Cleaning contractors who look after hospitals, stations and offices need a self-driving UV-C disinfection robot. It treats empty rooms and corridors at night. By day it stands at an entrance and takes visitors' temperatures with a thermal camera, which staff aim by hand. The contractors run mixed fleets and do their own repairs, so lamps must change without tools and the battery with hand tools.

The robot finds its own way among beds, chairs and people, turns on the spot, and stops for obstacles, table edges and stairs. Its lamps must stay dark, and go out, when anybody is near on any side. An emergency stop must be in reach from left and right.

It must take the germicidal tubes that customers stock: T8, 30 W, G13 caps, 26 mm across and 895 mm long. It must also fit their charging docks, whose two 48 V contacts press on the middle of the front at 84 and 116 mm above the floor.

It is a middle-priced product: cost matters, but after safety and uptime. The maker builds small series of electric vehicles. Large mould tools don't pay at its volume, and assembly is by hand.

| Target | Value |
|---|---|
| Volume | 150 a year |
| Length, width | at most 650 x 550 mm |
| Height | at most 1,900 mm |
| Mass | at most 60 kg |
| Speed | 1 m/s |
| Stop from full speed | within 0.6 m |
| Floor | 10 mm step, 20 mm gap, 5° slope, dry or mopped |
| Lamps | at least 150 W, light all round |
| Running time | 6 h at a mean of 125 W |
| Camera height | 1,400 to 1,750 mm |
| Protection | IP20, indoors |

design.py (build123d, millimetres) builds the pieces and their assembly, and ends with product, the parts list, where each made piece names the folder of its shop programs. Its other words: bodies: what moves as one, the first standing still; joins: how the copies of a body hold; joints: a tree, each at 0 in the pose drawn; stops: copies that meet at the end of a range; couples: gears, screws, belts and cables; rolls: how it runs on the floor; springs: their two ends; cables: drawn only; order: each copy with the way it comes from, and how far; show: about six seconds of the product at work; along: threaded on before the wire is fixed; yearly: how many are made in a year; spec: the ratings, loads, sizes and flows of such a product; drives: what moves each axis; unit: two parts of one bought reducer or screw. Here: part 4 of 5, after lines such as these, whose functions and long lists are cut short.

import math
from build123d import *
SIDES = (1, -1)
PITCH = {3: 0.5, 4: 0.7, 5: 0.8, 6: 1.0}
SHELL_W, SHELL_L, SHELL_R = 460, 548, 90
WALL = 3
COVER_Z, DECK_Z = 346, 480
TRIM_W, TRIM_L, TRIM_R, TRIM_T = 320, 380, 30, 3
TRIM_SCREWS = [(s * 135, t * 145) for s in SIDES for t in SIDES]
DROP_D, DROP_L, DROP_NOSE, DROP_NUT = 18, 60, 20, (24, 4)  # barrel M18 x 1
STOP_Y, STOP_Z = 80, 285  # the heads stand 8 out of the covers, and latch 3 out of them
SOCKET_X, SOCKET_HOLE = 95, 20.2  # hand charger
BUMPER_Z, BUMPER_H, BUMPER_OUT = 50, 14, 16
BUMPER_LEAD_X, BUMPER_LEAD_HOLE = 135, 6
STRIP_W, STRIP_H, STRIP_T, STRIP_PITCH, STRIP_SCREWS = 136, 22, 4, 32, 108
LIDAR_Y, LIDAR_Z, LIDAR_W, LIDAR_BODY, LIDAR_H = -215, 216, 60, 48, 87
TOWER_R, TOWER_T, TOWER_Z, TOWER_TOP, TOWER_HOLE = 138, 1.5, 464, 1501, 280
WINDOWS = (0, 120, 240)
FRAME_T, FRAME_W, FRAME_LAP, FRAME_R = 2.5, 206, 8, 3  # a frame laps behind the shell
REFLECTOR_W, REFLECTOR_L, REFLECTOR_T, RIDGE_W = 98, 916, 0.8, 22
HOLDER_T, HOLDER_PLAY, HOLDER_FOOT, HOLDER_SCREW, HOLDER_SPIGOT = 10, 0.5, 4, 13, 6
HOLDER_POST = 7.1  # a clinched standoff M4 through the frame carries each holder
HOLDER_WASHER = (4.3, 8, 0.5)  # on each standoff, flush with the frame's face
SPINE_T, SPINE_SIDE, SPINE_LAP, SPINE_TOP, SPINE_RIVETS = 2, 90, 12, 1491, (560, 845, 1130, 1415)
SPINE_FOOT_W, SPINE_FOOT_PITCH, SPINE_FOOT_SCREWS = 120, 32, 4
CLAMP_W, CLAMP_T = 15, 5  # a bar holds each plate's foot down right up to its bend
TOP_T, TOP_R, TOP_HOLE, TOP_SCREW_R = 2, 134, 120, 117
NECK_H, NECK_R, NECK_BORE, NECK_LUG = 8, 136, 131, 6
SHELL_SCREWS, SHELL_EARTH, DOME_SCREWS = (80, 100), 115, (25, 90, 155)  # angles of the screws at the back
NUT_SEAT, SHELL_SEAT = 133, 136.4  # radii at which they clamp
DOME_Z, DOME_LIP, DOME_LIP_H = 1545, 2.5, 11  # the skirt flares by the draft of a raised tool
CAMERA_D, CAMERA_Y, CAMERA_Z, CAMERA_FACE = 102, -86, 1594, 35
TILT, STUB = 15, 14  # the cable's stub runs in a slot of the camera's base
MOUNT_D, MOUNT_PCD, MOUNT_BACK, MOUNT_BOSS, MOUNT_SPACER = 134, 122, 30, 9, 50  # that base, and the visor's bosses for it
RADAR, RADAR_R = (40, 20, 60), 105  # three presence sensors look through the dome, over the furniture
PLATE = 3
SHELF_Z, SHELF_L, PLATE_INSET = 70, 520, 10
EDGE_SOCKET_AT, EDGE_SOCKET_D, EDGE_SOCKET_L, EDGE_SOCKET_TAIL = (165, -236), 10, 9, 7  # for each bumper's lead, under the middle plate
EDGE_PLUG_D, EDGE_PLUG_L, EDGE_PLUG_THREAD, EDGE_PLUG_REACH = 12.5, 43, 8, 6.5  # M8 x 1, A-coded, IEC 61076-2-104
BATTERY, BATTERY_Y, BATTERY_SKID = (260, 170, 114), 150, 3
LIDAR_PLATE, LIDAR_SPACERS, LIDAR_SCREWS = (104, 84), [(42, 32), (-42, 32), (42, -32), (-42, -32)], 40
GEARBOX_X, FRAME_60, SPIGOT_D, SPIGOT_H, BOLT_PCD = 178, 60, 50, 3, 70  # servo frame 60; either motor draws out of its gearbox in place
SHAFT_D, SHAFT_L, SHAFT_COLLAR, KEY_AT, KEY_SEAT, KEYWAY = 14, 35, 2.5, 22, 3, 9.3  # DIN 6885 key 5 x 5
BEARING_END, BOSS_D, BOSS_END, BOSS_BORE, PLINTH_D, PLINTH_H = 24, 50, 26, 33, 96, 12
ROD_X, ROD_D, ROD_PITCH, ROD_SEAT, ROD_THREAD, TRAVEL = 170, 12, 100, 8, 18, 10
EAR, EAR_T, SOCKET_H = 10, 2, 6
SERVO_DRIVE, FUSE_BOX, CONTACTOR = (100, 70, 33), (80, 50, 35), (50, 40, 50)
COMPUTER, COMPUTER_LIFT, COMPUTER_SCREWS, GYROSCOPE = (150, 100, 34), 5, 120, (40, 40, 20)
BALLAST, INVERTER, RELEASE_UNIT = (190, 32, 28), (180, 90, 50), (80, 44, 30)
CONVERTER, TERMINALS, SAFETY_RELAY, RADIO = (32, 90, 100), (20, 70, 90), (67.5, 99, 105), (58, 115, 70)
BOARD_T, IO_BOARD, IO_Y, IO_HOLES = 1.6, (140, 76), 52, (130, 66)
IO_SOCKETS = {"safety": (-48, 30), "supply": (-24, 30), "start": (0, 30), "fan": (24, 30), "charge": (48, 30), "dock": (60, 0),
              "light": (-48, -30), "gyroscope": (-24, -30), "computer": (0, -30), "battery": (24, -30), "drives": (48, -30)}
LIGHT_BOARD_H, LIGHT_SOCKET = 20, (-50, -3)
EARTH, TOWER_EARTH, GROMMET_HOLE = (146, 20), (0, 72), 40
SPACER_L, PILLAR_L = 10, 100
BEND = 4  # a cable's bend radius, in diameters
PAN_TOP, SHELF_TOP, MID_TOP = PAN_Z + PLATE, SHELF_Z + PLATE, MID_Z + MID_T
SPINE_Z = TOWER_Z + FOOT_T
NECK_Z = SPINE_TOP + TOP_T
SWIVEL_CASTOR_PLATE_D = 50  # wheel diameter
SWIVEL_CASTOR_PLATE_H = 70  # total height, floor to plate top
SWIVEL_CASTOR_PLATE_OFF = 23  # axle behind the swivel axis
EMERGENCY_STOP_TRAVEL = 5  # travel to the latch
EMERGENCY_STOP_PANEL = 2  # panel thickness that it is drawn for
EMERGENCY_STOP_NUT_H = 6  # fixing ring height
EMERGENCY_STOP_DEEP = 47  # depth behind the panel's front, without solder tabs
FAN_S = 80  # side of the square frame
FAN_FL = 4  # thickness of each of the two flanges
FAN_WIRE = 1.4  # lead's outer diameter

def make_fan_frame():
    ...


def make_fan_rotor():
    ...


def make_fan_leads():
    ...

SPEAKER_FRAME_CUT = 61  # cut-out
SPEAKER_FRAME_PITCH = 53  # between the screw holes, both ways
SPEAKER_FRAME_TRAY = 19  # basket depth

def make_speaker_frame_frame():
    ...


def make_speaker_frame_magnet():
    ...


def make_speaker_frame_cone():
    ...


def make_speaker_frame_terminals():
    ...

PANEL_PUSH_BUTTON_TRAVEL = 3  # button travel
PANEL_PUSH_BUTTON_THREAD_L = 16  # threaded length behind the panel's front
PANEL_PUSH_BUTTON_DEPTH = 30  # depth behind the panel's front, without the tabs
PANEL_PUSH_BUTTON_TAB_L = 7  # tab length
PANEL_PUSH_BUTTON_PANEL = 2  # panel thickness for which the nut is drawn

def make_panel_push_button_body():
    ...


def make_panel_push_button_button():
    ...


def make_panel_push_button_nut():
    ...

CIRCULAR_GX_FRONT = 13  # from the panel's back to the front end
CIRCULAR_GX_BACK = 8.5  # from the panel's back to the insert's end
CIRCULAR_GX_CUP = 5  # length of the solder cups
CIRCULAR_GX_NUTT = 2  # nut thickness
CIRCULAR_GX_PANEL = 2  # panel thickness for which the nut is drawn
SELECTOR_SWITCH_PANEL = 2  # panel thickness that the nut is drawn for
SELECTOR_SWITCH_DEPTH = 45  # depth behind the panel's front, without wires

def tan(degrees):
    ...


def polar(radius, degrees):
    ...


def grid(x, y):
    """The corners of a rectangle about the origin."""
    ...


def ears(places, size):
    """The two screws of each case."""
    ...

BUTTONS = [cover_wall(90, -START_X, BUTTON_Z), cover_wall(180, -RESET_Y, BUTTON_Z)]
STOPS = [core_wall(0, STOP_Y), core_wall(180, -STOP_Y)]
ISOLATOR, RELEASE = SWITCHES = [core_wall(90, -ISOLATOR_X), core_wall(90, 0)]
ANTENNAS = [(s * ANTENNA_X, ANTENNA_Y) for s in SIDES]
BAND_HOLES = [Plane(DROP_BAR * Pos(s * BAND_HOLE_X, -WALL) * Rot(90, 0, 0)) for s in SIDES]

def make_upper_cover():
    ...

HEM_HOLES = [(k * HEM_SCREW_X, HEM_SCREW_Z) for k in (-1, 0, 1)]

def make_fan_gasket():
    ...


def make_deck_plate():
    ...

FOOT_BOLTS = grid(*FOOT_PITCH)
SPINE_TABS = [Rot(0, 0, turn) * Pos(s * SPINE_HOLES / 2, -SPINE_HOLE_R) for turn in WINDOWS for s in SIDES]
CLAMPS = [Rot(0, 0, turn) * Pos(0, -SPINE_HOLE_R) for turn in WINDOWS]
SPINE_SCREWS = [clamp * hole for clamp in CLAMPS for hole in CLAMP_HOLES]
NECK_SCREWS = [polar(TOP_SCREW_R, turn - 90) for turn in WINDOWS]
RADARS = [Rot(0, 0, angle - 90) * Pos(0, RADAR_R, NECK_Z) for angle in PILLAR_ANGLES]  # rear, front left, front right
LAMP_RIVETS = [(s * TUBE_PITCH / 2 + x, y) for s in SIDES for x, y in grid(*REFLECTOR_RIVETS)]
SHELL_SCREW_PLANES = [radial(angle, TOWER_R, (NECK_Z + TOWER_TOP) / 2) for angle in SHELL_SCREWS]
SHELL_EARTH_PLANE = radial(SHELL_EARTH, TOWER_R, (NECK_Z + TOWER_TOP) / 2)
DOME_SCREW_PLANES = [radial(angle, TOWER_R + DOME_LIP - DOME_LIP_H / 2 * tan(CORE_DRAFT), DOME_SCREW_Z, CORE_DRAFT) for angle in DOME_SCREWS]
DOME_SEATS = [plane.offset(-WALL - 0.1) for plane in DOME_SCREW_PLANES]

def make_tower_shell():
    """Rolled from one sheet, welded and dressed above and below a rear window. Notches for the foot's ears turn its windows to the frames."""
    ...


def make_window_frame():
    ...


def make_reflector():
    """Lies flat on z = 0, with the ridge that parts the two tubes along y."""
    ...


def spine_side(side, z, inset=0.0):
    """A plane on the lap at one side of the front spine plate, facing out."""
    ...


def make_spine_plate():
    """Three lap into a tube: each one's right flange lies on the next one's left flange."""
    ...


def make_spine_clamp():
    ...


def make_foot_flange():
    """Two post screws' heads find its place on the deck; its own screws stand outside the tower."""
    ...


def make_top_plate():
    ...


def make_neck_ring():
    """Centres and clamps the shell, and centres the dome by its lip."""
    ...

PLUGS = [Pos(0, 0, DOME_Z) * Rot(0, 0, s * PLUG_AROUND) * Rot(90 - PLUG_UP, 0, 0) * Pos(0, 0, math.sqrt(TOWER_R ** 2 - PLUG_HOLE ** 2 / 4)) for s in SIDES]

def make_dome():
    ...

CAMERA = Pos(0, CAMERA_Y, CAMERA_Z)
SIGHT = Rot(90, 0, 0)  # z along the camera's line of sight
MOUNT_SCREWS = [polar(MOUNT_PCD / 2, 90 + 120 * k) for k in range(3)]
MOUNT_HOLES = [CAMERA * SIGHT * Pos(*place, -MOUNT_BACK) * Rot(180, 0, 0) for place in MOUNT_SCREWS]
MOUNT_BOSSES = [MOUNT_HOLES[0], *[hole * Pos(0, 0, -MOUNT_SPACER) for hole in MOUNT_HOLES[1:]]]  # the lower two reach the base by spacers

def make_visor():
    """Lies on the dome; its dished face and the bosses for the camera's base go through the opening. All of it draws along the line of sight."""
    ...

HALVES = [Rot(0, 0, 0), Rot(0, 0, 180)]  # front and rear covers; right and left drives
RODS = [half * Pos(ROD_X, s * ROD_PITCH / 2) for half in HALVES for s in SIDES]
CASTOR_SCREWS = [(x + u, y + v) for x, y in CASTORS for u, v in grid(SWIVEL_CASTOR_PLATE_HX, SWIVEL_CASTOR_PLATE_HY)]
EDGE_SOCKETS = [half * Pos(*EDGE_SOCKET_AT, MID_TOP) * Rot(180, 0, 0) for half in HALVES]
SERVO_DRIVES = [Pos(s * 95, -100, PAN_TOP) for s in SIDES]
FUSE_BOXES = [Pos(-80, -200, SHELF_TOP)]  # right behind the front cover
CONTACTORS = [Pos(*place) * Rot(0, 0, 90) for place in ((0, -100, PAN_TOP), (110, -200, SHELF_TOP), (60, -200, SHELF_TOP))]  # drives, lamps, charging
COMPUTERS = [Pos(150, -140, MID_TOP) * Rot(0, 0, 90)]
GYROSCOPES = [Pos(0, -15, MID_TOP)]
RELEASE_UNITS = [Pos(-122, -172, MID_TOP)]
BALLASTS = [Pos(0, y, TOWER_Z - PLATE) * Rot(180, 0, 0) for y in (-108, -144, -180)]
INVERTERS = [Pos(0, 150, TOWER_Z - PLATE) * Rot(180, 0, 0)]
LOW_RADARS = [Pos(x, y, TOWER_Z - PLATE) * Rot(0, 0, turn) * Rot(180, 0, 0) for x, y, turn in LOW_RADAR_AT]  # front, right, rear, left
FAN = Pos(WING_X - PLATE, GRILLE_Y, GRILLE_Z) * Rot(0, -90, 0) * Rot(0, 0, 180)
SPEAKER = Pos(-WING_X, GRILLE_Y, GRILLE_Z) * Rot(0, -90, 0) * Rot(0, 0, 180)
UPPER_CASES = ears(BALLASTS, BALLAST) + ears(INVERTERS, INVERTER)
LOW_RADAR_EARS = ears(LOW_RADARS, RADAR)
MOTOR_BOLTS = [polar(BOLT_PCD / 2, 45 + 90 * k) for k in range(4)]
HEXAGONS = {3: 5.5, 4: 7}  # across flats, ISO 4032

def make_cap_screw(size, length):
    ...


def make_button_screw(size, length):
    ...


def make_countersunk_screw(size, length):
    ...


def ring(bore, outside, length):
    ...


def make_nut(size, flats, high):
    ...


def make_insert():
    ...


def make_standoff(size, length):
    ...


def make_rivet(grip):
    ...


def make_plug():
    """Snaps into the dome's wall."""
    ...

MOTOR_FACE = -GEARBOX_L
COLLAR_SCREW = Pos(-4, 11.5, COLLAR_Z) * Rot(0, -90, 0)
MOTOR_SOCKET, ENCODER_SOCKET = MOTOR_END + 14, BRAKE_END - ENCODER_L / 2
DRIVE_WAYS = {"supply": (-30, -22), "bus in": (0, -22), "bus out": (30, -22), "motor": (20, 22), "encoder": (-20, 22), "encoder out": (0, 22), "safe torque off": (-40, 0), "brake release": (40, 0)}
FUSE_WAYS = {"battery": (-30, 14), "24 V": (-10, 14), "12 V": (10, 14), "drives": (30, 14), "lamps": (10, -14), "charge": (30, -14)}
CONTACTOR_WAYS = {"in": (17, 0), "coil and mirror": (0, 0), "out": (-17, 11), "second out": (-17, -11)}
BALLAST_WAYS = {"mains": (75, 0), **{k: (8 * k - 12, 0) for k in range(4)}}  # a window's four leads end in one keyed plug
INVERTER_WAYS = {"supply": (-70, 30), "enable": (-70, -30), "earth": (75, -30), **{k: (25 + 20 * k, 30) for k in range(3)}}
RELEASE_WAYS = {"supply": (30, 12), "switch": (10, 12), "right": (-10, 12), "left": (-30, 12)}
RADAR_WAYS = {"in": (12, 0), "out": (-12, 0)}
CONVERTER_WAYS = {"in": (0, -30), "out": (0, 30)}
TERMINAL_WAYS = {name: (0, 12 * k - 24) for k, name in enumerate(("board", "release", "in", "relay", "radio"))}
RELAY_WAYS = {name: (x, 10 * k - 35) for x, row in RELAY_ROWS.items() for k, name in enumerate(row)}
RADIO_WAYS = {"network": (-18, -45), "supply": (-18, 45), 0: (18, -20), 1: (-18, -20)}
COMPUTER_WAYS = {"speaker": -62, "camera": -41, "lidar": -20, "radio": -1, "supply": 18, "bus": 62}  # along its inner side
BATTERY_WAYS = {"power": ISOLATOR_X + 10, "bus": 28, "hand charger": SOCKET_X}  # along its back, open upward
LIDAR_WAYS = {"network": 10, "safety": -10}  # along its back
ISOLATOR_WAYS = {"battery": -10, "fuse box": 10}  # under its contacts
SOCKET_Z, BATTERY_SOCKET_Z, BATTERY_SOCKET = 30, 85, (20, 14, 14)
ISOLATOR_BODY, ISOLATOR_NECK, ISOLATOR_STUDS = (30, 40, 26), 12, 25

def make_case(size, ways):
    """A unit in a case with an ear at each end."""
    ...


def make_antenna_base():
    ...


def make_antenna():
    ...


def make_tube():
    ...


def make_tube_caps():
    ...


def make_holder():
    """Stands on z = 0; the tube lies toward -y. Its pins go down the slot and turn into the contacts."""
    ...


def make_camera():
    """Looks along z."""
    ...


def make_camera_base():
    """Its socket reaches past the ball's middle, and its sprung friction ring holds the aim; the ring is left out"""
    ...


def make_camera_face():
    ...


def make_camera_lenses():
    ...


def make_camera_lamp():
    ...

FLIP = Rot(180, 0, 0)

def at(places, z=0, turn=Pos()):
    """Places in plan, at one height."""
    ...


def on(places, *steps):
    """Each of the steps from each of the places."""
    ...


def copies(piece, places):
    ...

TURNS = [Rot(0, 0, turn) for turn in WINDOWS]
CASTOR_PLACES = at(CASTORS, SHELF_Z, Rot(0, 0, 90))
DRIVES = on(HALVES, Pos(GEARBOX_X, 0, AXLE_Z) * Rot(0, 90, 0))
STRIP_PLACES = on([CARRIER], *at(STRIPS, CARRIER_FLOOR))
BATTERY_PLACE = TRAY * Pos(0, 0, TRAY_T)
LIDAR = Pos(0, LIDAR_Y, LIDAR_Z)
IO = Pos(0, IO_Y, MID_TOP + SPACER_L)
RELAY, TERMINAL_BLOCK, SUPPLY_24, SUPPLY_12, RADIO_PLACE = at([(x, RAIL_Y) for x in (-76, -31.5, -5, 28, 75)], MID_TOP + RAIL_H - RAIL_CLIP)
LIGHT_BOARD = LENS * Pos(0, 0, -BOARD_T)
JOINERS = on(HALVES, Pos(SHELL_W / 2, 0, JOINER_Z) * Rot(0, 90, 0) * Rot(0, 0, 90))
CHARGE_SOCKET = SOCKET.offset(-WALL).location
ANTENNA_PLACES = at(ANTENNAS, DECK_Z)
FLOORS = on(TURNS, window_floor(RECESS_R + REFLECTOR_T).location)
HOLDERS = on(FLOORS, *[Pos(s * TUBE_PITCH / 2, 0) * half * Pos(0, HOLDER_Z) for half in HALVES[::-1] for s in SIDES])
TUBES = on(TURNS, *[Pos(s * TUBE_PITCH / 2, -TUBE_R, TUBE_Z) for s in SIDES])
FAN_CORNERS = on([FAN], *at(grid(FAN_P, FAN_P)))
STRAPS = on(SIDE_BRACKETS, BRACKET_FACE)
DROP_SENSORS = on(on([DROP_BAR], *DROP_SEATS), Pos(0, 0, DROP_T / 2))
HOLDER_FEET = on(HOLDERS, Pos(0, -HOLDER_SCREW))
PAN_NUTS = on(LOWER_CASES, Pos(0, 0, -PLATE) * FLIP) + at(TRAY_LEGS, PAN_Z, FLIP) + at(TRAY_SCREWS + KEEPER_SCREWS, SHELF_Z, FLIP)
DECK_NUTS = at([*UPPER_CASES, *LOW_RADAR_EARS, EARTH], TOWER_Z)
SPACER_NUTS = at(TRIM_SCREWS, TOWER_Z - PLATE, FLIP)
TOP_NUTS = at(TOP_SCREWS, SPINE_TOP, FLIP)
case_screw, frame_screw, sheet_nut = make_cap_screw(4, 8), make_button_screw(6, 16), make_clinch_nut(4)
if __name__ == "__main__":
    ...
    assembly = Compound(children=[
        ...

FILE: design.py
        *copies(make_case(INVERTER, INVERTER_WAYS), INVERTERS),  # Inverter
        *copies(case_screw, on(UPPER_CASES, Pos(0, 0, EAR_T))),  # Upper case screw
        *copies(make_cap_screw(4, 6), [Pos(*EARTH, TOWER_Z - PLATE) * FLIP, Pos(*TOWER_EARTH, NECK_Z)]),  # Earth screw
        FAN * make_fan_frame(),  # Fan-1
        FAN * make_fan_rotor(),  # Fan rotor-1
        FAN * make_fan_leads(),  # Fan leads-1
        *copies(make_button_screw(4, 12), on(FAN_CORNERS, Pos(0, 0, -PLATE) * FLIP)),  # Fan screw
        *copies(make_nut(4, HEXAGONS[4], 3.2), on(FAN_CORNERS, Pos(0, 0, FAN_FL))),  # Fan nut
        FAN * Pos(0, 0, -PLATE) * FLIP * make_fan_gasket(),  # Fan gasket-1
        SPEAKER * make_speaker_frame_frame(),  # Loudspeaker-1
        SPEAKER * make_speaker_frame_magnet(),  # Loudspeaker magnet-1
        SPEAKER * make_speaker_frame_cone(),  # Loudspeaker cone-1
        SPEAKER * make_speaker_frame_terminals(),  # Loudspeaker terminals-1
        *copies(make_button_screw(3, 5), on([SPEAKER], *at(grid(SPEAKER_FRAME_PITCH, SPEAKER_FRAME_PITCH), 0.8))),  # Loudspeaker screw
        *copies(make_standoff(4, SPACER_L), at(TRIM_SCREWS, TOWER_Z)),  # Cover spacer
        make_upper_cover(),  # Upper cover-1
        *copies(make_panel_push_button_body(), on(BUTTONS)),  # Push button body
        *copies(make_panel_push_button_button(), on(BUTTONS)),  # Push button
        *copies(make_panel_push_button_nut(), on(BUTTONS, Pos(0, 0, PANEL_PUSH_BUTTON_PANEL - WALL))),  # Push button nut
        *copies(make_antenna_base(), ANTENNA_PLACES),  # Antenna base
        *copies(make_antenna(), ANTENNA_PLACES),  # Antenna
        *copies(make_nut(6.3, 8, 2), at(ANTENNAS, DECK_Z - WALL, FLIP)),  # Antenna nut
        Pos(0, 0, DECK_Z - TRIM_T) * make_deck_plate(),  # Deck plate-1
        *copies(make_countersunk_screw(4, 12), at(TRIM_SCREWS, DECK_Z)),  # Deck screw
        Pos(0, 0, TOWER_Z) * make_foot_flange(),  # Foot flange-1
        *copies(make_countersunk_screw(6, 16), at(FOOT_BOLTS, SPINE_Z)),  # Foot screw
        *copies(make_spine_plate(), TURNS),  # Spine plate
        *copies(make_spine_clamp(), on(CLAMPS, Pos(0, 0, SPINE_Z + SPINE_T))),  # Spine clamp
        *copies(make_button_screw(4, 14), at(SPINE_SCREWS, SPINE_Z + SPINE_T + CLAMP_T)),  # Spine screw
        *copies(make_rivet(2 * SPINE_T), on(TURNS, *[spine_side(1, z).location for z in SPINE_RIVETS])),  # Seam rivet
        Pos(0, 0, SPINE_TOP) * make_top_plate(),  # Top plate-1
        *copies(sheet_nut, TOP_NUTS),  # Top nut
        *copies(make_rivet(SPINE_T + TOP_T), at(SPINE_TABS, NECK_Z)),  # Top rivet
        *copies(make_case(RADAR, RADAR_WAYS), RADARS + LOW_RADARS),  # Presence sensor
        *copies(case_screw, on(ears(RADARS, RADAR) + LOW_RADAR_EARS, Pos(0, 0, EAR_T))),  # Presence sensor screw
        *copies(make_window_frame(), TURNS),  # Window frame
        *copies(make_reflector(), on(FLOORS, Pos(0, 0, -REFLECTOR_T))),  # Reflector
        *copies(make_rivet(REFLECTOR_T + FRAME_T + SPINE_T), on(FLOORS, *at(LAMP_RIVETS))),  # Reflector rivet
        *copies(make_holder(), HOLDERS),  # Lamp holder
        *copies(ring(4, HOLDER_POST, SPINE_T + FRAME_T - HOLDER_WASHER[2]), on(HOLDER_FEET, Pos(0, 0, -REFLECTOR_T - FRAME_T - SPINE_T))),  # Holder standoff
        *copies(ring(*HOLDER_WASHER), on(HOLDER_FEET, Pos(0, 0, -REFLECTOR_T - HOLDER_WASHER[2]))),  # Holder washer
        *copies(make_button_screw(4, 10), on(HOLDER_FEET, Pos(0, 0, HOLDER_FOOT))),  # Holder screw
        *copies(make_tube(), TUBES),  # UV tube
        *copies(make_tube_caps(), TUBES),  # UV tube caps
        make_tower_shell(),  # Tower shell-1
        SHELL_EARTH_PLANE.location * make_button_screw(3, 10),  # Earth stud-1
        SHELL_EARTH_PLANE.offset(-TOWER_T - 0.03).location * FLIP * make_nut(3, HEXAGONS[3], 2.4),  # Earth nut-1
        make_neck_ring(),  # Neck ring-1
        *copies(make_cap_screw(4, 12), at(NECK_SCREWS, NECK_Z + NECK_LUG)),  # Neck screw
        *copies(make_button_screw(3, 10), on(SHELL_SCREW_PLANES)),  # Shell screw
        *copies(make_nut(3, HEXAGONS[3], 2.4), on(SHELL_SCREW_PLANES, Pos(0, 0, NUT_SEAT - TOWER_R) * FLIP)),  # Shell nut
        *copies(make_insert(), on(DOME_SEATS)),  # Neck insert

        make_dome(),  # Dome-1
        *copies(make_button_screw(4, 12), on(DOME_SCREW_PLANES)),  # Dome screw
        *copies(make_plug(), PLUGS),  # Dome plug
        make_visor(),  # Visor-1
        *copies(make_insert(), MOUNT_BOSSES),  # Visor insert
        *copies(make_standoff(4, MOUNT_SPACER), MOUNT_BOSSES[1:]),  # Camera spacer
        CAMERA * SIGHT * make_camera(),  # Camera-1
        CAMERA * SIGHT * make_camera_face(),  # Camera face-1
        CAMERA * SIGHT * make_camera_lenses(),  # Camera lenses-1
        CAMERA * SIGHT * make_camera_lamp(),  # Camera lamp-1
        CAMERA * SIGHT * make_camera_base(),  # Camera base-1
        *copies(make_button_screw(4, 10), on(MOUNT_HOLES, Pos(0, 0, WALL))),  # Camera screw
    ])


# ---------------------------------------------------------------- Harness


def point(place, x=0, y=0, z=0):
    return (place * Pos(x, y, z)).position


def plugs(place, size, ways):
    """The top of each socket of a unit."""
    return {name: point(place, x, y, size[2] + SOCKET_H) for name, (x, y) in ways.items()}


def cable(d, finish, start, *moves, first="chassis"):
    """A cable along straight runs with round bends. A move is a point, or the coordinates that change; it leaves the body named first."""
    corners = [Vector(start)]
    for move in moves:
        last = dict(zip("xyz", corners[-1]))
        corners.append(Vector(*{**last, **move}.values()) if isinstance(move, dict) else Vector(move))
    corners = [b for a, b in zip([None] + corners, corners) if a is None or (b - a).length > 0.01]
    runs = [b - a for a, b in zip(corners, corners[1:])]
    ways = [(corners[0], runs[0])]
    for k, (before, after) in enumerate(zip(runs, runs[1:])):
        room = [run.length * (0.95 if end else 0.49) for run, end in ((before, k == 0), (after, k == len(runs) - 2))]
        cut = min(BEND * d * tan(before.get_angle(after) / 2), *room)
        if cut > 0.5:
            ways += [(corners[k + 1] - before.normalized() * cut, before), (corners[k + 1] + after.normalized() * cut, after)]
    ways.append((corners[-1], runs[-1]))
    return {"d": d, "finish": f"{finish} rubber",
            "through": [["chassis" if k else first, [round(v, 2) for v in p], [round(v, 3) for v in way.normalized()]] for k, (p, way) in enumerate(ways)]}


def to(z, end):
    """Across at that height, and then straight into the socket."""
    return dict(z=z), dict(x=end.X, y=end.Y), end


def riser(z, x, y):
    """Across at that height to where the cable changes storey."""
    return dict(z=z), dict(x=x, y=y)


def cables():
    fuse = plugs(FUSE_BOXES[0], FUSE_BOX, FUSE_WAYS)
    servos = [plugs(place, SERVO_DRIVE, DRIVE_WAYS) for place in SERVO_DRIVES]
    drive_switch, lamp_switch, charge_switch = [plugs(place, CONTACTOR, CONTACTOR_WAYS) for place in CONTACTORS]
    battery = {name: point(BATTERY_PLACE, x, (BATTERY[1] + BATTERY_SOCKET[1]) / 2, BATTERY_SOCKET_Z) for name, x in BATTERY_WAYS.items()}
    isolator = {name: point(ISOLATOR.location, ISOLATOR_BODY[0] / 2 + SOCKET_H, y, -ISOLATOR_STUDS) for name, y in ISOLATOR_WAYS.items()}
    computer = {name: point(COMPUTERS[0], x, COMPUTER[1] / 2 + SOCKET_H, SOCKET_Z) for name, x in COMPUTER_WAYS.items()}
    lidar = {name: point(LIDAR, x, LIDAR_W / 2 + SOCKET_H, MID_TOP + SOCKET_Z - LIDAR_Z) for name, x in LIDAR_WAYS.items()}
    board = {name: point(IO, x, y, BOARD_T) for name, (x, y) in IO_SOCKETS.items()}
    relay, terminals, radio = plugs(RELAY, SAFETY_RELAY, RELAY_WAYS), plugs(TERMINAL_BLOCK, TERMINALS, TERMINAL_WAYS), plugs(RADIO_PLACE, RADIO, RADIO_WAYS)
    supply_24, supply_12 = [plugs(place, CONVERTER, CONVERTER_WAYS) for place in (SUPPLY_24, SUPPLY_12)]
    release = plugs(RELEASE_UNITS[0], RELEASE_UNIT, RELEASE_WAYS)
    closing, opening = [point(RELEASE.location, s * 10, 20, 8 - SELECTOR_SWITCH_DEPTH) for s in SIDES]
    inverter = plugs(INVERTERS[0], INVERTER, INVERTER_WAYS)
    ballasts = [plugs(place, BALLAST, BALLAST_WAYS) for place in BALLASTS]
    rear, left, right = [plugs(place, RADAR, RADAR_WAYS) for place in RADARS]
    low_front, low_right, low_rear, low_left = [plugs(place, RADAR, RADAR_WAYS) for place in LOW_RADARS]
    stops = [point(place.location, 0, 0, -EMERGENCY_STOP_DEEP) for place in STOPS]
    start, reset = [point(place.location, 0, 0, -PANEL_PUSH_BUTTON_DEPTH - PANEL_PUSH_BUTTON_TAB_L) for place in BUTTONS]
    edges = [point(place, z=-EDGE_SOCKET_TAIL) for place in EDGE_SOCKETS]
    strips = [point(place, 0, 0, STRIP_T - 25) for place in STRIP_PLACES]

    def into_computer(way, x, y):
        """Down the core at that place, and under the slot's floor to the socket."""
        return dict(x=x, y=y), dict(z=256), dict(x=64, y=computer[way].Y, z=computer[way].Z), computer[way]

    def edge_lead(k):
        """From a bumper up behind its cover, through a loop that lets the cover come right off, and into its plug from below."""
        (x, y), behind, loop = EDGE_SOCKET_AT, 10.5 - SHELL_L / 2, -SHELF_L / 2
        way = [(BUMPER_LEAD_X, -SHELL_L / 2, BUMPER_Z), (BUMPER_LEAD_X, behind, BUMPER_Z), (BUMPER_LEAD_X, behind, 185), (-10, loop, 185), (-10, loop, 150), (90, loop, 150), (125, -250, 120), (x, y, 120)]
        return cable(3, "yellow", *[point(HALVES[k], *corner) for corner in way], point(EDGE_SOCKETS[k], z=EDGE_SOCKET_L + EDGE_PLUG_L - EDGE_PLUG_REACH))

    power = [
        cable(8, "orange", battery["power"], dict(z=195), dict(y=isolator["battery"].Y, z=235), isolator["battery"]),
        cable(8, "orange", isolator["fuse box"], *riser(222, -156, 190), dict(x=-136, y=30), *to(160, fuse["battery"])),
        cable(6, "orange", fuse["drives"], *to(150, drive_switch["in"])),
        cable(6, "orange", fuse["lamps"], *to(175, lamp_switch["in"])),
        cable(6, "orange", fuse["charge"], *to(162, charge_switch["in"])),
        cable(6, "orange", drive_switch["second out"], *to(120, servos[0]["supply"])),
        cable(6, "orange", drive_switch["out"], *to(120, servos[1]["supply"])),
        cable(4, "red", charge_switch["out"], *riser(150, 0, -222), dict(z=strips[0].Z), strips[0]),
        cable(4, "black", charge_switch["second out"], *riser(155, 0, -200), dict(z=strips[1].Z), strips[1]),
        cable(6, "orange", battery["hand charger"], *riser(228, 150, 195), dict(z=STOP_Z), dict(x=SOCKET_X), point(CHARGE_SOCKET, 0, 0, -CIRCULAR_GX_BACK - CIRCULAR_GX_CUP)),
        cable(5, "orange", fuse["24 V"], *riser(140, 90, 48), *to(345, supply_24["in"])),
        cable(5, "orange", fuse["12 V"], *riser(160, 104, 48), *to(335, supply_12["in"])),
        cable(6, "orange", lamp_switch["out"], *riser(183, -126, 52), *to(375, inverter["supply"])),
        cable(4, "red", supply_24["out"], *to(330, terminals["in"])),
        cable(4, "red", terminals["relay"], *to(335, relay["supply"])),
        cable(4, "red", terminals["board"], *to(325, board["supply"])),
        cable(4, "red", terminals["radio"], *to(338, radio["supply"])),
        cable(4, "red", supply_12["out"], dict(z=355), *into_computer("supply", 50, -85)),
    ]
    motors = [cable(d, "black", point(DRIVES[k], -FRAME_60 / 2 - SOCKET_H, 0, along), *to(high, servos[k][way]), first=f"{side} carrier")
              for k, side in enumerate(("right", "left")) for d, way, along, high in ((6, "motor", MOTOR_SOCKET, 172), (4, "encoder", ENCODER_SOCKET, 178))]
    brakes = [
        cable(3, "red", terminals["release"], *riser(322, -36, -70), *to(256, release["supply"])),
        cable(3, "red", closing, dict(x=-54), *riser(356, -44, -76), *to(252, release["switch"])),
        *[cable(3, "red", release[side], *riser(250 + 6 * k, 30 - 60 * k, -135), *to(105, servos[k]["brake release"])) for k, side in enumerate(("right", "left"))],
    ]
    deck_earth, tower_earth = Vector(*EARTH, TOWER_Z - PLATE - 4), Vector(*TOWER_EARTH, NECK_Z + 4)
    lamps = [
        cable(3, "green", inverter["earth"], *to(385, deck_earth)),
        cable(3, "green", tower_earth, *riser(NECK_Z + 35, 25, 20), *riser(NECK_Z - 10, *polar(6, 30)), *riser(425, *polar(50, 30)), dict(x=EARTH[0], y=EARTH[1]), deck_earth),
        cable(3, "green", point(SHELL_EARTH_PLANE.location, z=-10), point(SHELL_EARTH_PLANE.location, z=-65), *to(NECK_Z + 45, tower_earth)),
    ]
    for k, turn in enumerate(WINDOWS):
        lamps.append(cable(5, "white", inverter[k], *to(385 - 8 * k, ballasts[k]["mains"])))
        for way, (holder, spread) in enumerate(((1, -45), (2, -15), (3, 15), (0, 45))):
            spigot = HOLDERS[4 * k + holder] * Pos(0, HOLDER_T / 2 - 1, -8)
            lamps.append(cable(3, "white", ballasts[k][way], *riser(412 - 14 * k - 3.5 * way, *polar(11.5, turn - 90 + spread)), dict(z=spigot.position.Z), point(spigot, 0, 0, -20), spigot.position))
    safety = [
        cable(4, "yellow", stops[0], dict(x=120), *to(365, relay["right stop"])),
        cable(4, "yellow", stops[1], dict(x=-120), *to(350, relay["left stop"])),
        edge_lead(0), edge_lead(1),
        cable(3, "yellow", edges[0], *riser(250, 20, -60), *to(343, relay["front edge"])),
        cable(3, "yellow", edges[1], *riser(240, -140, 190), *to(345, relay["rear edge"])),
        *[cable(4, "yellow", point(place, z=DROP_NOSE - DROP_L), point(place, z=DROP_NOSE - DROP_L - 30), dict(x=place.position.X / 2, y=-60), *to(360, relay[f"{side} drop"]))
          for side, place in zip(("right", "left"), DROP_SENSORS)],
        cable(4, "yellow", reset, dict(x=-160), *riser(330, -170, 215), *riser(362, -120, 205), *to(362, relay["reset"])),
        cable(4, "yellow", lidar["safety"], dict(y=-110), *to(350, relay["lidar"])),
        cable(4, "yellow", left["in"], *to(NECK_Z + 85, rear["out"])),
        cable(4, "yellow", rear["in"], *to(NECK_Z + 85, right["out"])),
        cable(4, "yellow", right["in"], *riser(NECK_Z + 85, *polar(6.5, -60)), *to(368, relay["presence"])),
        cable(4, "yellow", low_front["out"], *to(354, relay["front presence"])),
        cable(4, "yellow", low_right["out"], *riser(366, 80, 120), *to(366, low_rear["in"])),
        cable(4, "yellow", low_rear["out"], *riser(374, -150, 190), *to(374, low_left["in"])),
        cable(4, "yellow", low_left["out"], *to(356, relay["low presence"])),
        cable(3, "yellow", opening, dict(x=-40), *to(346, relay["brake release"])),
        cable(3, "yellow", relay["drive contactor"], *riser(336, -102, 48), *to(168, drive_switch["coil and mirror"])),
        cable(3, "yellow", relay["lamp contactor"], *riser(340, -114, 48), *to(148, lamp_switch["coil and mirror"])),
        *[cable(3, "yellow", relay[f"{side} drive"], *riser(332 - 4 * k, -88 - 12 * k, 10), *to(134, servos[k]["safe torque off"])) for k, side in enumerate(("right", "left"))],
        *[cable(4, "yellow", relay[f"{side} encoder"], *riser(340 - 4 * k, -112 - 12 * k, 10), *to(142, servos[k]["encoder out"])) for k, side in enumerate(("right", "left"))],
        cable(3, "yellow", relay["inverter"], *to(372, inverter["enable"])),
        cable(3, "yellow", relay["board"], *to(330, board["safety"])),
    ]
    signals = [
        cable(4, "grey", start, dict(y=215), *riser(350, 60, 180), *to(350, board["start"])),
        cable(3, "grey", board["charge"], *riser(250, 116, 48), *to(146, charge_switch["coil and mirror"])),
        *[cable(2, colour, strips[k], dict(x=20 + 8 * k), *riser(185 + 3 * k, 96 + 4 * k, 28), *to(245 + 3 * k, board["dock"] + Vector(0, 2 * k - 1))) for k, colour in enumerate(("red", "black"))],
        cable(3, "grey", point(FAN, 0, -FAN_S / 2 - 12, FAN_WIRE / 2), dict(y=8), *to(325, board["fan"])),
        cable(4, "grey", point(LIGHT_BOARD, *LIGHT_SOCKET), dict(y=board["light"].Y), board["light"]),
        cable(3, "grey", point(SPEAKER, 0, -SPEAKER_FRAME_CUT / 2 + 1, -SPEAKER_FRAME_TRAY - 1), dict(y=-10), dict(x=-160), *riser(330, -120, -110), *into_computer("speaker", 0, -135)),
        cable(4, "violet", battery["bus"], dict(z=205), dict(y=210, z=245), *to(360, board["battery"])),
        cable(4, "violet", board["drives"], *riser(245, 130, 10), *to(132, servos[0]["bus out"])),
        cable(4, "violet", servos[0]["bus in"], *to(110, servos[1]["bus in"])),
        cable(4, "violet", board["gyroscope"], *to(255, point(GYROSCOPES[0], 0, 0, GYROSCOPE[2] + SOCKET_H))),
        cable(4, "violet", board["computer"], *riser(computer["bus"].Z + 30, 60, -40), dict(y=computer["bus"].Y, z=computer["bus"].Z), computer["bus"]),
        cable(5, "blue", lidar["network"], dict(y=computer["lidar"].Y), computer["lidar"]),
        cable(5, "blue", radio["network"], dict(z=320), *into_computer("radio", 35, -105)),
        cable(5, "blue", point(CAMERA * SIGHT, 0, 0, -CAMERA_D / 2 - SOCKET_H), dict(y=70), dict(x=-50), dict(y=10, z=DOME_Z), dict(x=0, y=0, z=NECK_Z + 10), dict(z=345),
              *into_computer("camera", 15, -125), first="camera"),
        *[cable(3, "black", point(place, 0, 0, -10), dict(z=332), dict(y=0), *to(380 + 10 * k, radio[k])) for k, place in enumerate(ANTENNA_PLACES)],
    ]
    return power + motors + brakes + lamps + safety + signals


# ---------------------------------------------------------------- The product


def some(name, count, batch=0):
    """The names of so many copies, from that batch of them."""
    return [f"{name}-{count * batch + k + 1}" for k in range(count)]


def unit(number, *names):
    return [f"{name}-{number}" for name in names]


def made(material, finish, **more):
    return {"material": material, "finish": finish, **more}


def bought(name, material, finish, grams, **more):
    return {"bought": name, "material": material, "finish": finish, "grams": grams, **more}


def thread(size, start, end, male=False, pitch=None):
    return {"male": male, "d": size, "pitch": pitch or PITCH[size], "from": list(start), "to": list(end)}


def standoff(size, length, grams):
    return bought(f"brass hexagon spacer M{size} x {length}, with a stud of {2 * size}", "brass", "brass", grams,
                  threads=[thread(size, (0, 0, 0), (0, 0, -2 * size), True), thread(size, (0, 0, length), (0, 0, length - 2 * size))])


def put(names, way, travel, **more):
    return {"put": [names] if isinstance(names, str) else names, "from": [round(v, 4) for v in way], "travel": travel, **more}


def each(name, places, travel, first=0):
    """Each copy along the z of its place."""
    return [put(f"{name}-{first + k + 1}", place.z_axis.direction, travel) for k, place in enumerate(on(places))]


def group(name, base, *steps):
    return {"group": name, "steps": [{"put": [base] if isinstance(base, str) else base}, *steps]}


ABOVE, BELOW, AHEAD, BEHIND, RIGHT, LEFT = (0, 0, 1), (0, 0, -1), (0, -1, 0), (0, 1, 0), (1, 0, 0), (-1, 0, 0)
OUTWARD = [Vector(RIGHT), Vector(LEFT)]
STEEL, ALLOY, SHEET_ALLOY = "mild steel S235", "aluminium 6061-T6", "aluminium 5052-H32"
CASTOR = "swivel castor, top plate 60 x 60, 50 x 30 rubber, 40 kg"
GEARBOX = "planetary gearbox, frame 60, 20:1, 34 N m, keyed shaft 14"
SERVO = "brushless servo motor, frame 60, 48 V 200 W, 0.64 N m, 3000 rpm, with 24 V holding brake and 4096-step encoder"
STOP = "emergency stop button 22 mm, 30 mm head, twist release, 2 NC"
BUTTON = "panel push button 22 mm, momentary, flush, 5 A, lit 24 V"
GX20 = "GX aviation connector, 20 mm panel socket, 2 pins, 250 V, 10 A"
AXIAL_FAN = "axial fan 80 x 80 x 25, 24 V, 64 m3/h"
LOUDSPEAKER = "full-range loudspeaker 66 x 66 x 33, 8 ohm, 5 W"
SCANNER = "safety-related lidar, PL b, 270 degrees, 30 m, 4 W, Ethernet with power, protective fields that are switched by inputs, two safety outputs"
AERIAL = "dual-band antenna 2.4 and 5 GHz with bulkhead socket"
UV_TUBE = "germicidal UV-C tube T8 G13, 30 W, 254 nm, ozone-free, in a shatterproof FEP sleeve"
TURRET = "thermal and daylight turret camera, 320 x 240 and 1920 x 1080, with warning lamp, 6 W over Ethernet, in a base with friction socket and torque ring"
RANGER = "optical time-of-flight sensor M18, 2 m, 24 V 1 W, switching window, with two nuts"
M8_SOCKET = "M8 panel socket, A-coded, 4 pins, 30 V 3 A, mounted from behind, panel to 5"
SELECTOR = "panel selector switch 22 mm, 2 positions, maintained, 1 NO + 1 NC"
MAIN_SWITCH = "lockable DC isolator switch 22 mm, two poles, 60 V, 40 A"  # its key is captive while it is on

MADE = {
    "Base pan": made(STEEL, "black paint"),
    "Middle plate": made(SHEET_ALLOY, "aluminium"),
    "Tower deck": made(STEEL, "black paint"),
    "Lower post": made(ALLOY, "aluminium"),
    "Upper post": made(ALLOY, "aluminium"),
    "Rod foot": made(ALLOY, "aluminium"),
    "Guide rod": made("stainless steel 303", "stainless steel"),
    "Stop washer": made("rubber NBR", "black rubber"),
    "Wheel spring": made("spring steel", "bright steel"),
    "Rod bridge": made(ALLOY, "aluminium"),
    "Wheel carrier": made(ALLOY, "aluminium"),
    "Bearing spacer": made(ALLOY, "aluminium"),
    "Axle": made("steel C45", "blackened steel"),
    "Wheel centre": made(ALLOY, "aluminium"),
    "Wheel tread": made("TPU", "dark grey rubber"),
    "Charging carrier": made("acetal (POM)", "black plastic"),
    "Charging strip": made("copper", "nickel"),
    "Battery tray": made(STEEL, "zinc steel"),
    "Battery keeper": made(STEEL, "zinc steel"),
    "Lidar plate": made(STEEL, "black paint"),
    "IO board": made("FR4", "green plastic"),
    "Light board": made("FR4", "white plastic"),
    "Front skirt": made("ABS", "black plastic"),
    "Rear skirt": made("ABS", "black plastic"),
    "Front panel": made("ABS", "white paint"),
    "Rear panel": made("ABS", "white paint"),
    "Cover bracket": made(STEEL, "zinc steel"),
    "Cover strap": made("ABS", "black plastic"),
    "Fishplate": made(STEEL, "zinc steel"),
    "Joiner": made(SHEET_ALLOY, "black paint"),
    "Slot floor": made("ABS", "black plastic"),
    "Light lens": made("acrylic", "#b8f5d0 plastic"),
    "Black band": made("ABS", "black plastic"),
    "Upper cover": made("ABS", "white paint"),
    "Deck plate": made("ABS", "white paint"),
    "Foot flange": made(SHEET_ALLOY, "aluminium"),
    "Spine plate": made(SHEET_ALLOY, "aluminium"),
    "Top plate": made(STEEL, "zinc steel"),
    "Window frame": made("ABS V0", "black paint"),
    "Reflector": made("aluminium 1050-H14", "aluminium"),
    "Tower shell": made(SHEET_ALLOY, "white paint"),
    "Neck ring": made("PA12", "black paint"),
    "Dome": made("ABS", "white paint"),
    "Visor": made("ABS", "black plastic"),
    "Fan gasket": made("foam", "black rubber"),
    "Drop bar": made(SHEET_ALLOY, "aluminium"),
    "Spine clamp": made(SHEET_ALLOY, "aluminium"),
}

STANDARD = {
    "ISO7380 M6x10": ["Castor screw"], "ISO7380 M6x16": ["Pan screw", "Middle screw", "Post screw"], "ISO10642 M6x16": ["Foot screw"], "ISO7380 M6x20": ["Rod screw", "Bridge screw"],
    "ISO4762 M5x20": ["Gearbox screw"], "ISO4762 M5x12": ["End screw"], "ISO7380 M5x10": ["Wheel screw"], "ISO7380 M5x12": ["Cover screw"],
    "ISO4762 M4x5": ["Rail screw"], "ISO4762 M4x6": ["Gyroscope screw", "Release battery screw", "Earth screw"],
    "ISO4762 M4x8": ["Lower case screw", "Upper case screw", "Keeper screw", "Bracket screw", "Lidar plate screw", "Presence sensor screw"],
    "ISO4762 M4x12": ["Collar screw", "Computer screw", "Neck screw"], "ISO4762 M4x16": ["Motor screw"],
    "ISO7380 M4x8": ["Tray screw"], "ISO7380 M4x10": ["Holder screw", "Camera screw", "Joiner screw"], "ISO7380 M4x12": ["Band screw", "Fan screw", "Dome screw"], "ISO7380 M4x14": ["Spine screw"],
    "ISO4762 M3x6": ["Board screw"], "ISO4762 M3x8": ["Lidar screw", "Light screw"], "ISO4762 M3x10": ["Carrier screw"], "ISO7380 M3x5": ["Loudspeaker screw"], "ISO7380 M3x8": ["Drop bar screw"],
    "ISO7380 M3x10": ["Shell screw", "Earth stud", "Hem screw"],
    "ISO4032 M3": ["Shell nut", "Earth nut"], "ISO4032 M4": ["Fan nut"], "STANDOFF M4x4": ["Holder standoff"],
    "CLINCH M3": ["Drop bar nut"], "CLINCH M4": ["Pan nut", "Bracket nut", "Deck nut", "Spacer nut", "Top nut"], "CLINCH M6": ["Castor nut", "Foot nut"],
    "INSERT M4x8": ["Neck insert", "Visor insert"], "BEARING 6805": ["Bearing outer ring", "Bearing inner ring"],
}

UNITS = {
    **{name: {"bought": "ISO10642 M4x12", "material": "stainless steel 304", "finish": "stainless steel"} for name in ("Strip screw", "Deck screw")},
    "Terminal screw": {"bought": "ISO10642 M4x25", "material": "brass", "finish": "brass"},
    "Terminal nut": {"bought": "ISO4032 M4", "material": "brass", "finish": "brass"},  # the lead's ring lug goes on under a second nut
    "Terminal sleeve": bought("round spacer M4 x 13, bore 4.3, outside 8, brass", "brass", "brass", 3.9),
    "Castor plate": bought(CASTOR, "zinc steel", "zinc steel", 86),
    "Castor fork": bought(CASTOR, "zinc steel", "zinc steel", 100),
    "Castor wheel": bought(CASTOR, "rubber", "grey", 50),
    "Buffer": bought("rubber stop buffer 20 x 20, one stud M6 x 10", "rubber", "black rubber", 14, threads=[thread(6, (0, 0, 0), (0, 0, 10), True)]),
    "Guide bush": bought("flanged plain bush 12 x 14 x 15, flange 20, plastic", "filled pa6 with solid lubricant", "dark grey plastic", 1.12),
    "Key": bought("parallel key DIN6885 A 5 x 5 x 20, steel C45", "steel C45", "bright steel", 3.71),
    "Pan washer": bought("thick washer DIN 7349 M6, 17 x 3, zinc steel", "mild steel", "zinc steel", 4.6),
    "End washer": bought("large or penny washer M5, 20 x 1.2, zinc steel", "mild steel", "zinc steel", 2.75),
    "Holder washer": bought("small washer M4, 8 x 0.5, zinc steel", "mild steel", "zinc steel", 0.14),
    "Gearbox housing": bought(GEARBOX, "steel", "blackened steel", 600, threads=[thread(size, (x, y, z), (x, y, z + long)) for x, y in MOTOR_BOLTS for size, z, long in ((5, 0, -12), (4, MOTOR_FACE, 18))]),
    "Gearbox output": bought(GEARBOX, "steel", "bright steel", 200, threads=[thread(5, (0, 0, SHAFT_L), (0, 0, SHAFT_L - 14))]),
    "Gearbox input": bought(GEARBOX, "steel", "bright steel", 100, threads=[thread(4, point(COLLAR_SCREW, z=-4.75), point(COLLAR_SCREW, z=-16))]),
    "Motor stator": bought(SERVO, "aluminium", "black paint", 600),
    "Motor rotor": bought(SERVO, "steel", "bright steel", 240),
    "Motor brake": bought(SERVO, "steel", "black paint", 320),
    "Motor encoder": bought(SERVO, "pa6", "black plastic", 60),
    "Servo drive": bought("servo drive 48 V, 10 A, 20 A peak, CAN, two-channel safe torque off with ramped stop, encoder output, brake output and brake release input", "aluminium", "dark grey paint", 250),
    "Fuse box": bought("fuse box 58 V with 30 A main fuse, five fused ways and return bar", "pa6", "black plastic", 130),
    "Contactor": bought("two-pole contactor 60 V DC, 30 A, with precharge stage and mirror contact, coil 24 V 2 W", "pa6", "grey plastic", 140),
    "Battery": bought("lithium iron phosphate battery pack 48 V, 15.6 Ah, 0.75 kWh, metal case with handle, with protection board, main switch with wake input, fused charge port, thermistors and CAN", "steel", "blue paint", 7500),
    "Battery pad": bought("self-adhesive foam strip 40 x 20 x 8, faced with PTFE glide tape", "foam", "black rubber", 1),  # the tape draws its ends down to ramps
    "Release battery": bought("buffer battery module 24 V 0.5 Ah, with charger, protection, thermistor and two fused outputs", "pa6", "grey plastic", 190),
    "Presence sensor": bought("radar presence sensor 60 GHz, 130 degrees each way, 8 m, 24 V 1 W, with a near zone, a test input and outputs that chain and open on a fault", "pa6", "yellow plastic", 55),
    "Drop sensor": bought(RANGER, "pbt", "black plastic", 24, threads=[thread(DROP_D, (0, 0, DROP_NOSE), (0, 0, -DROP_NOSE), True, 1)]),
    "Drop sensor nut": bought(RANGER, "pa6", "black plastic", 1.2, threads=[thread(DROP_D, (0, 0, 0), (0, 0, DROP_NUT[1]), False, 1)]),
    "Edge socket": bought(M8_SOCKET, "brass, nickel plated", "nickel", 6, threads=[thread(EDGE_SOCKET_D, (0, 0, 0), (0, 0, EDGE_SOCKET_L), True, 0.75),
                                                                                   thread(EDGE_PLUG_THREAD, (0, 0, EDGE_SOCKET_L), (0, 0, EDGE_SOCKET_L - EDGE_PLUG_REACH), False, 1)]),
    "Edge socket nut": bought(M8_SOCKET, "brass, nickel plated", "nickel", 1, threads=[thread(EDGE_SOCKET_D, (0, 0, 0), (0, 0, 2.5), False, 0.75)]),
    "Edge plug": bought("M8 cable plug, A-coded, 4 pins, straight, 30 V 3 A", "pa6", "black plastic", 8, threads=[thread(EDGE_PLUG_THREAD, (0, 0, 0), (0, 0, -EDGE_PLUG_REACH), True, 1)]),
    "Dome plug": bought("hole plug 10 mm, flat head 13, panel 0.8 to 3.2", "pa66", "light grey plastic", 0.48),
    "Tray leg": standoff(4, SHELF_TOP - PAN_TOP, 14),
    "Pillar": standoff(4, PILLAR_L, 35),
    "Lidar spacer": standoff(4, SPACER_L, 3.61),
    "Cover spacer": standoff(4, SPACER_L, 3.61),
    "Camera spacer": standoff(4, MOUNT_SPACER, 18),
    "Board spacer": standoff(3, SPACER_L, 2.1),
    "Lidar": bought(SCANNER, "zinc", "black paint", 200, threads=[thread(3, (x, y, 0), (x, y, 7)) for x, y in grid(LIDAR_SCREWS, LIDAR_SCREWS)]),
    "Lidar window": bought(SCANNER, "pc", "#e0261e plastic", 50),
    "Computer": bought("fanless industrial computer 12 V 25 W, three Ethernet ports with power, CAN, audio amplifier", "aluminium", "dark grey paint", 700,
                       threads=[thread(4, (s * COMPUTER_SCREWS / 2, 0, 0), (s * COMPUTER_SCREWS / 2, 0, 10)) for s in SIDES]),
    "Gyroscope": bought("gyroscope and accelerometer unit 24 V 0.5 W, CAN", "aluminium", "red paint", 50),
    "Rail": bought("DIN rail TS 35 x 7.5, 220 long", "zinc steel", "zinc steel", 73),
    "Safety relay": bought("safety controller for DIN rail, 24 V 6 W, with speed and direction monitor for two encoders, 24 safe inputs, eight safe and four signal outputs, "
                           "contactor monitoring, monitored reset", "pa6", "yellow plastic", 400),
    "Terminal block": bought("fused distribution terminal block for DIN rail, 24 V 10 A", "pa6", "grey plastic", 80),
    "Converter 24 V": bought("DC converter for DIN rail, 48 V to 24 V 5 A", "aluminium", "aluminium", 350),
    "Converter 12 V": bought("DC converter for DIN rail, 48 V to 12 V 5 A", "aluminium", "aluminium", 300),
    "Radio": bought("802.11ac radio client for DIN rail, 24 V 5 W", "aluminium", "dark grey paint", 380),
    "Bumper": bought("rubber switching edge 14 x 16, self-adhesive, two-wire, 24 V", "rubber EPDM", "black rubber", 172),
    "Stop button body": bought(STOP, "pa6", "black plastic", 14, threads=[thread(22, (0, 0, -13), (0, 0, -0.5), True, 1.5)]),
    "Stop button head": bought(STOP, "pa6", "red plastic", 9),
    "Stop button nut": bought(STOP, "pa6", "grey plastic", 4, threads=[thread(22, (0, 0, -EMERGENCY_STOP_PANEL - EMERGENCY_STOP_NUT_H), (0, 0, -EMERGENCY_STOP_PANEL), False, 1.5)]),
    "Stop button contacts": bought(STOP, "pa6", "grey plastic", 28),
    **{name: piece for switch, handle, rating, colour, grams in (("Isolator", "key", MAIN_SWITCH, "red", 70), ("Release switch", "handle", SELECTOR, "black", 31)) for name, piece in {
        switch: bought(rating, "pa6", "black plastic", 12, threads=[thread(22, (0, 0, -SELECTOR_SWITCH_PANEL), (0, 0, -16), True, 1.5)]),
        f"{switch} {handle}": bought(rating, "pa6", f"{colour} plastic", 7),
        f"{switch} nut": bought(rating, "pa6", "grey plastic", 2.5, threads=[thread(22, (0, 0, -SELECTOR_SWITCH_PANEL), (0, 0, -SELECTOR_SWITCH_PANEL - 5), False, 1.5)]),
        f"{switch} contacts": bought(rating, "pa6", "grey plastic", grams)}.items()},
    "Charge socket": bought(GX20, "zinc alloy, nickel plated", "nickel", 14.9, threads=[thread(20, (0, 0, 0), (0, 0, CIRCULAR_GX_FRONT), True, 1)]),
    "Charge socket insert": bought(GX20, "phenolic", "black plastic", 2.4),
    "Charge socket pins": bought(GX20, "brass, silver plated", "brass", 1.54),
    "Charge socket nut": bought(GX20, "brass, nickel plated", "nickel", 2.4, threads=[thread(20, (0, 0, CIRCULAR_GX_PANEL), (0, 0, CIRCULAR_GX_PANEL + CIRCULAR_GX_NUTT), False, 1)]),
    "Grommet": bought("rubber grommet, hole 40, bore 36, panel 3", "rubber", "black rubber", 4),
    "Ballast": bought("electronic ballast 230 V for two T8 tubes of 30 W", "steel", "white paint", 170),
    "Inverter": bought("sine-wave inverter 48 V to 230 V, 300 W, isolated, with enable input, fuse and thermal cut-out", "aluminium", "aluminium", 850),
    "Fan": bought(AXIAL_FAN, "pbt, glass-filled", "black plastic", 43.5),
    "Fan rotor": bought(AXIAL_FAN, "pbt, glass-filled, on a steel ring magnet", "dark grey plastic", 30),
    "Fan leads": bought(AXIAL_FAN, "copper wire in pvc", "red and black plastic", 0.18),
    "Loudspeaker": bought(LOUDSPEAKER, "zinc steel", "zinc steel", 88),
    "Loudspeaker magnet": bought(LOUDSPEAKER, "hard ferrite", "black ferrite", 47),
    "Loudspeaker cone": bought(LOUDSPEAKER, "paper", "black paper", 2.2, flexible=True),
    "Loudspeaker terminals": bought(LOUDSPEAKER, "tinned brass on fibre board", "tin", 0.5),
    "Push button body": bought(BUTTON, "stainless steel 304", "stainless steel", 28.8, threads=[thread(22, (0, 0, 0), (0, 0, -PANEL_PUSH_BUTTON_THREAD_L), True, 1)]),
    "Push button": bought(BUTTON, "stainless steel 304", "stainless steel", 4.8),
    "Push button nut": bought(BUTTON, "nickel brass", "nickel", 5, threads=[thread(22, (0, 0, -PANEL_PUSH_BUTTON_PANEL), (0, 0, -PANEL_PUSH_BUTTON_PANEL - 3), False, 1)]),
    "Antenna base": bought(AERIAL, "brass, nickel plated", "nickel", 35, threads=[thread(6.3, (0, 0, 0), (0, 0, -10), True, 0.7)]),
    "Antenna": bought(AERIAL, "ABS", "white plastic", 25),

    "Antenna nut": bought(AERIAL, "brass, nickel plated", "nickel", 0.5, threads=[thread(6.3, (0, 0, 0), (0, 0, 2), False, 0.7)]),
    "Seam rivet": bought("blind rivet ISO 15977, 3.2 x 8", "aluminium AlMg3.5", "aluminium", 0.4, set=True),
    "Top rivet": bought("blind rivet ISO 15977, 3.2 x 8", "aluminium AlMg3.5", "aluminium", 0.4, set=True),
    "Reflector rivet": bought("blind rivet ISO 15977, 3.2 x 10", "aluminium AlMg3.5", "aluminium", 0.46, set=True),
    "Lamp holder": bought("lamp holder G13, 250 V 2 A, quarter turn, with spring clips", "ceramic", "white", 14),
    "UV tube": bought(UV_TUBE, "glass", "clear", 125),
    "UV tube caps": bought(UV_TUBE, "aluminium", "aluminium", 15),
    "Camera": bought(TURRET, "aluminium", "white paint", 620),
    "Camera base": bought(TURRET, "pc", "black plastic", 95),
    "Camera face": bought(TURRET, "pc", "black plastic", 12),
    "Camera lenses": bought(TURRET, "glass", "#1c2440 plastic", 4),
    "Camera lamp": bought(TURRET, "pc", "#d8cf5a plastic", 1),
}

WHEELS = ("right", "left")
CORNERS = ("front right", "front left", "rear right", "rear left")
PUSHED = [("right stop", "Stop button head-1", STOPS[0], EMERGENCY_STOP_TRAVEL), ("left stop", "Stop button head-2", STOPS[1], EMERGENCY_STOP_TRAVEL),
          ("start", "Push button-1", BUTTONS[0], PANEL_PUSH_BUTTON_TRAVEL), ("reset", "Push button-2", BUTTONS[1], PANEL_PUSH_BUTTON_TRAVEL)]
TURNED = [("isolator", "Isolator key-1", "Isolator-1", ISOLATOR), ("brake release", "Release switch handle-1", "Release switch-1", RELEASE)]
CAMERA_PARTS = unit(1, "Camera", "Camera face", "Camera lenses", "Camera lamp")


def bodies():
    parts = {"chassis": ["Base pan-1"], "camera": CAMERA_PARTS}
    for k, side in enumerate(WHEELS):
        parts[f"{side} carrier"] = (unit(k + 1, "Wheel carrier", "Gearbox housing", "Motor stator", "Motor brake", "Motor encoder")
                                    + some("Guide bush", 4, k) + some("Bearing outer ring", 2, k) + some("Gearbox screw", 4, k) + some("Motor screw", 4, k))
        parts[f"{side} wheel"] = (unit(k + 1, "Axle", "Bearing spacer", "Gearbox output", "Key", "End washer", "End screw", "Wheel centre", "Wheel tread")
                                  + some("Bearing inner ring", 2, k) + some("Wheel screw", 4, k))
        parts[f"{side} rotor"] = unit(k + 1, "Motor rotor", "Gearbox input", "Collar screw")
    for k, corner in enumerate(CORNERS):
        parts[f"{corner} fork"], parts[f"{corner} castor"] = unit(k + 1, "Castor fork"), unit(k + 1, "Castor wheel")
    return {**parts, **{name: [copy] for name, copy, _, _ in PUSHED + TURNED}}


def joint(name, kind, parent, child, where, axis, **more):
    return {"name": name, "type": kind, "on": parent, "moves": child, "at": list(where), "axis": list(axis), **more}


def joints():
    found = []
    for side, place in zip(WHEELS, DRIVES):
        found += [joint(f"{side} suspension", "slide", "chassis", f"{side} carrier", place.position, ABOVE, range=[-TRAVEL, TRAVEL]),  # the lower half is for dips in the floor
                  joint(f"{side} wheel", "hinge", f"{side} carrier", f"{side} wheel", point(place, z=BEARING_END / 2), RIGHT),
                  joint(f"{side} rotor", "hinge", f"{side} carrier", f"{side} rotor", point(place, z=MOTOR_FACE), RIGHT)]
    for corner, place in zip(CORNERS, CASTOR_PLACES):
        found += [joint(f"{corner} swivel", "hinge", "chassis", f"{corner} fork", place.position, ABOVE),
                  joint(f"{corner} castor", "hinge", f"{corner} fork", f"{corner} castor", point(place, -SWIVEL_CASTOR_PLATE_OFF, 0, SWIVEL_CASTOR_PLATE_D / 2 - SWIVEL_CASTOR_PLATE_H), RIGHT)]
    found.append(joint("camera tilt", "hinge", "chassis", "camera", CAMERA.position, RIGHT, range=[-TILT, TILT], holds_by=["Camera-1", "Camera base-1"]))
    found += [joint(name, "hinge", "chassis", name, plane.origin, plane.z_dir, range=[-90, 0], holds_by=[handle, head]) for name, handle, head, plane in TURNED]
    return found + [joint(name, "slide", "chassis", name, plane.origin, -plane.z_dir, range=[0, travel]) for name, _, plane, travel in PUSHED]


def joins():
    found = [["Visor-1", "Dome-1", "glue"], ["Light lens-1", "Slot floor-1", "glue"], ["Grommet-1", "Tower deck-1", "snap"], ["Fan gasket-1", "Tower deck-1", "glue"]]
    found += [[plug, "Dome-1", "snap"] for plug in some("Dome plug", len(PLUGS))]
    for k, end in enumerate(("Front", "Rear")):
        found += [[f"Bumper-{k + 1}", f"{end} skirt-1", "glue"], [f"Fishplate-{k + 1}", "Front skirt-1", "glue"], [f"Fishplate-{k + 1}", "Front panel-1", "glue"]]
        found += [[bracket, f"{end} {cover}-1", "glue"] for bracket in some("Cover bracket", 2, k) + some("Cover strap", 2, k) for cover in ("skirt", "panel")]
    found += [[washer, foot, "glue"] for washer, foot in zip(some("Stop washer", len(RODS)), some("Rod foot", len(RODS)))]
    found += [[pad, "Middle plate-1", "glue"] for pad in some("Battery pad", 2)]
    sheets = {"Base pan-1": some("Castor nut", len(CASTOR_SCREWS)) + some("Pan nut", len(PAN_NUTS)), "Top plate-1": some("Top nut", len(TOP_NUTS)),
              "Tower deck-1": some("Foot nut", len(FOOT_BOLTS)) + some("Deck nut", len(DECK_NUTS)) + some("Spacer nut", len(SPACER_NUTS)),
              **{f"Spine plate-{k + 1}": some("Holder standoff", 4, k) for k in range(len(WINDOWS))},
              **{bracket: some("Bracket nut", 1, k) for k, bracket in enumerate(some("Cover bracket", 4, 1))}, "Drop bar-1": some("Drop bar nut", len(BAND_HOLES))}
    found += [[nut, sheet, "press"] for sheet, nuts in sheets.items() for nut in nuts]  # pressed into bare metal and masked for the coat
    inserts = {"Neck ring-1": some("Neck insert", len(DOME_SCREWS)), "Visor-1": some("Visor insert", len(MOUNT_SCREWS))}
    found += [[insert, boss, "press"] for boss, sunk in inserts.items() for insert in sunk]  # sunk in hot, and held by their knurls
    for k in range(len(WHEELS)):
        # The bushes come oversize for H7 bores; the outer rings are shut in by a shoulder and the gearbox's spigot
        found += [[part, f"Wheel carrier-{k + 1}", "press"] for part in some("Guide bush", 4, k) + some("Bearing outer ring", 2, k)]
        found += [[part, f"Axle-{k + 1}", "press"] for part in some("Bearing inner ring", 2, k)]
        found += [[*unit(k + 1, "Wheel tread", "Wheel centre"), "overmould"], [*unit(k + 1, "Gearbox input", "Motor rotor"), "clamp"]]
    return found + [[module, "Rail-1", "snap"] for module in RAIL_MODULES]


RAIL_MODULES = unit(1, "Safety relay", "Terminal block", "Converter 24 V", "Converter 12 V", "Radio")


def drive_steps(k):
    n, out, side = k + 1, OUTWARD[k], WHEELS[k]
    bushes, bearings = some("Guide bush", 4, k), [unit(2 * k + j, "Bearing outer ring", "Bearing inner ring") for j in (1, 2)]
    return [
        group(f"{side} gearbox", unit(n, "Gearbox housing", "Gearbox output", "Gearbox input"), put(f"Key-{n}", point(HALVES[k] * Rot(0, 90, 0), 1), 10)),
        group(f"{side} wheel", f"Wheel centre-{n}", {"put": [f"Wheel tread-{n}"], "in_place": "poured"}),
        group(f"{side} drive", f"Wheel carrier-{n}", put(bushes[::2], ABOVE, 20), put(bushes[1::2], BELOW, 20),
              put(bearings[0], -out, 50), put(f"Bearing spacer-{n}", -out, 45), put(bearings[1], -out, 30), put(f"Axle-{n}", out, 40),
              put(f"@{side} gearbox", -out, 55), put(some("Gearbox screw", 4, k), out, 40), put(f"End washer-{n}", out, 15), put(f"End screw-{n}", out, 25),
              put(unit(n, "Motor stator", "Motor rotor", "Motor brake", "Motor encoder"), -out, 30), put(some("Motor screw", 4, k), -out, 110), put(f"Collar screw-{n}", ABOVE, 45),
              put(f"@{side} wheel", out, 35), put(some("Wheel screw", 4, k), out, 15)),
        put(f"@{side} drive", ABOVE, 160),
        put(some("Wheel spring", 2, k), ABOVE, 75),
        group(f"{side} bridge", f"Rod bridge-{n}", put(f"Buffer-{n}", BELOW, 15)),
        put(f"@{side} bridge", ABOVE, 30), put(some("Bridge screw", 2, k), ABOVE, 25),
    ]


def cover_steps(k):
    end, way = (("Front", AHEAD), ("Rear", BEHIND))[k]
    pair, fishplates = (2 * k, 2 * k + 1), () if k else range(len(JOINERS))
    return [
        put(f"Edge plug-{k + 1}", BELOW, 15),
        group(f"{end} cover", f"{end} skirt-1", put(f"{end} panel-1", ABOVE, 20), put(some("Cover bracket", 2, k), -Vector(way), 30),
              *[put(f"Cover strap-{j + 1}", -STRAPS[j].z_axis.direction, 10) for j in pair],
              put(f"Bumper-{k + 1}", BELOW, 30), *[put(f"Fishplate-{j + 1}", -OUTWARD[j], 10) for j in fishplates]),
        put(f"@{end} cover", way, 320), put(some("Hem screw", len(HEM_HOLES), k), way, 25),
    ]


def switch_steps(switch, handle, plane):
    return [put(unit(1, switch, f"{switch} {handle}"), plane.z_dir, 20), put(f"{switch} nut-1", -plane.z_dir, 20), put(f"{switch} contacts-1", -plane.z_dir, 15)]


def drop_steps(k):
    out = DROP_SENSORS[k].z_axis.direction
    return [put([f"Drop sensor-{k + 1}", f"Drop sensor nut-{2 * k + 2}"], -out, 25), put(f"Drop sensor nut-{2 * k + 1}", out, 22)]


def clamp_steps(k):
    out = point(TURNS[k], 0, -1)
    return [put(f"Spine clamp-{k + 1}", out, 80), {"put": some("Spine screw", SPINE_FOOT_SCREWS, k), "path": [[0, 0, 20], [round(v, 4) for v in 80 * out]]}]


def window_steps(k):
    out, holders = point(TURNS[k], 0, -1), some("Lamp holder", 4, k)
    return [put(f"Window frame-{k + 1}", out, 60), put(some("Holder washer", 4, k), out, 70), put(f"Reflector-{k + 1}", out, 70), put(some("Reflector rivet", len(LAMP_RIVETS), k), out, 70), put(holders, out, 70), put(some("Holder screw", 4, k), out, 70)]
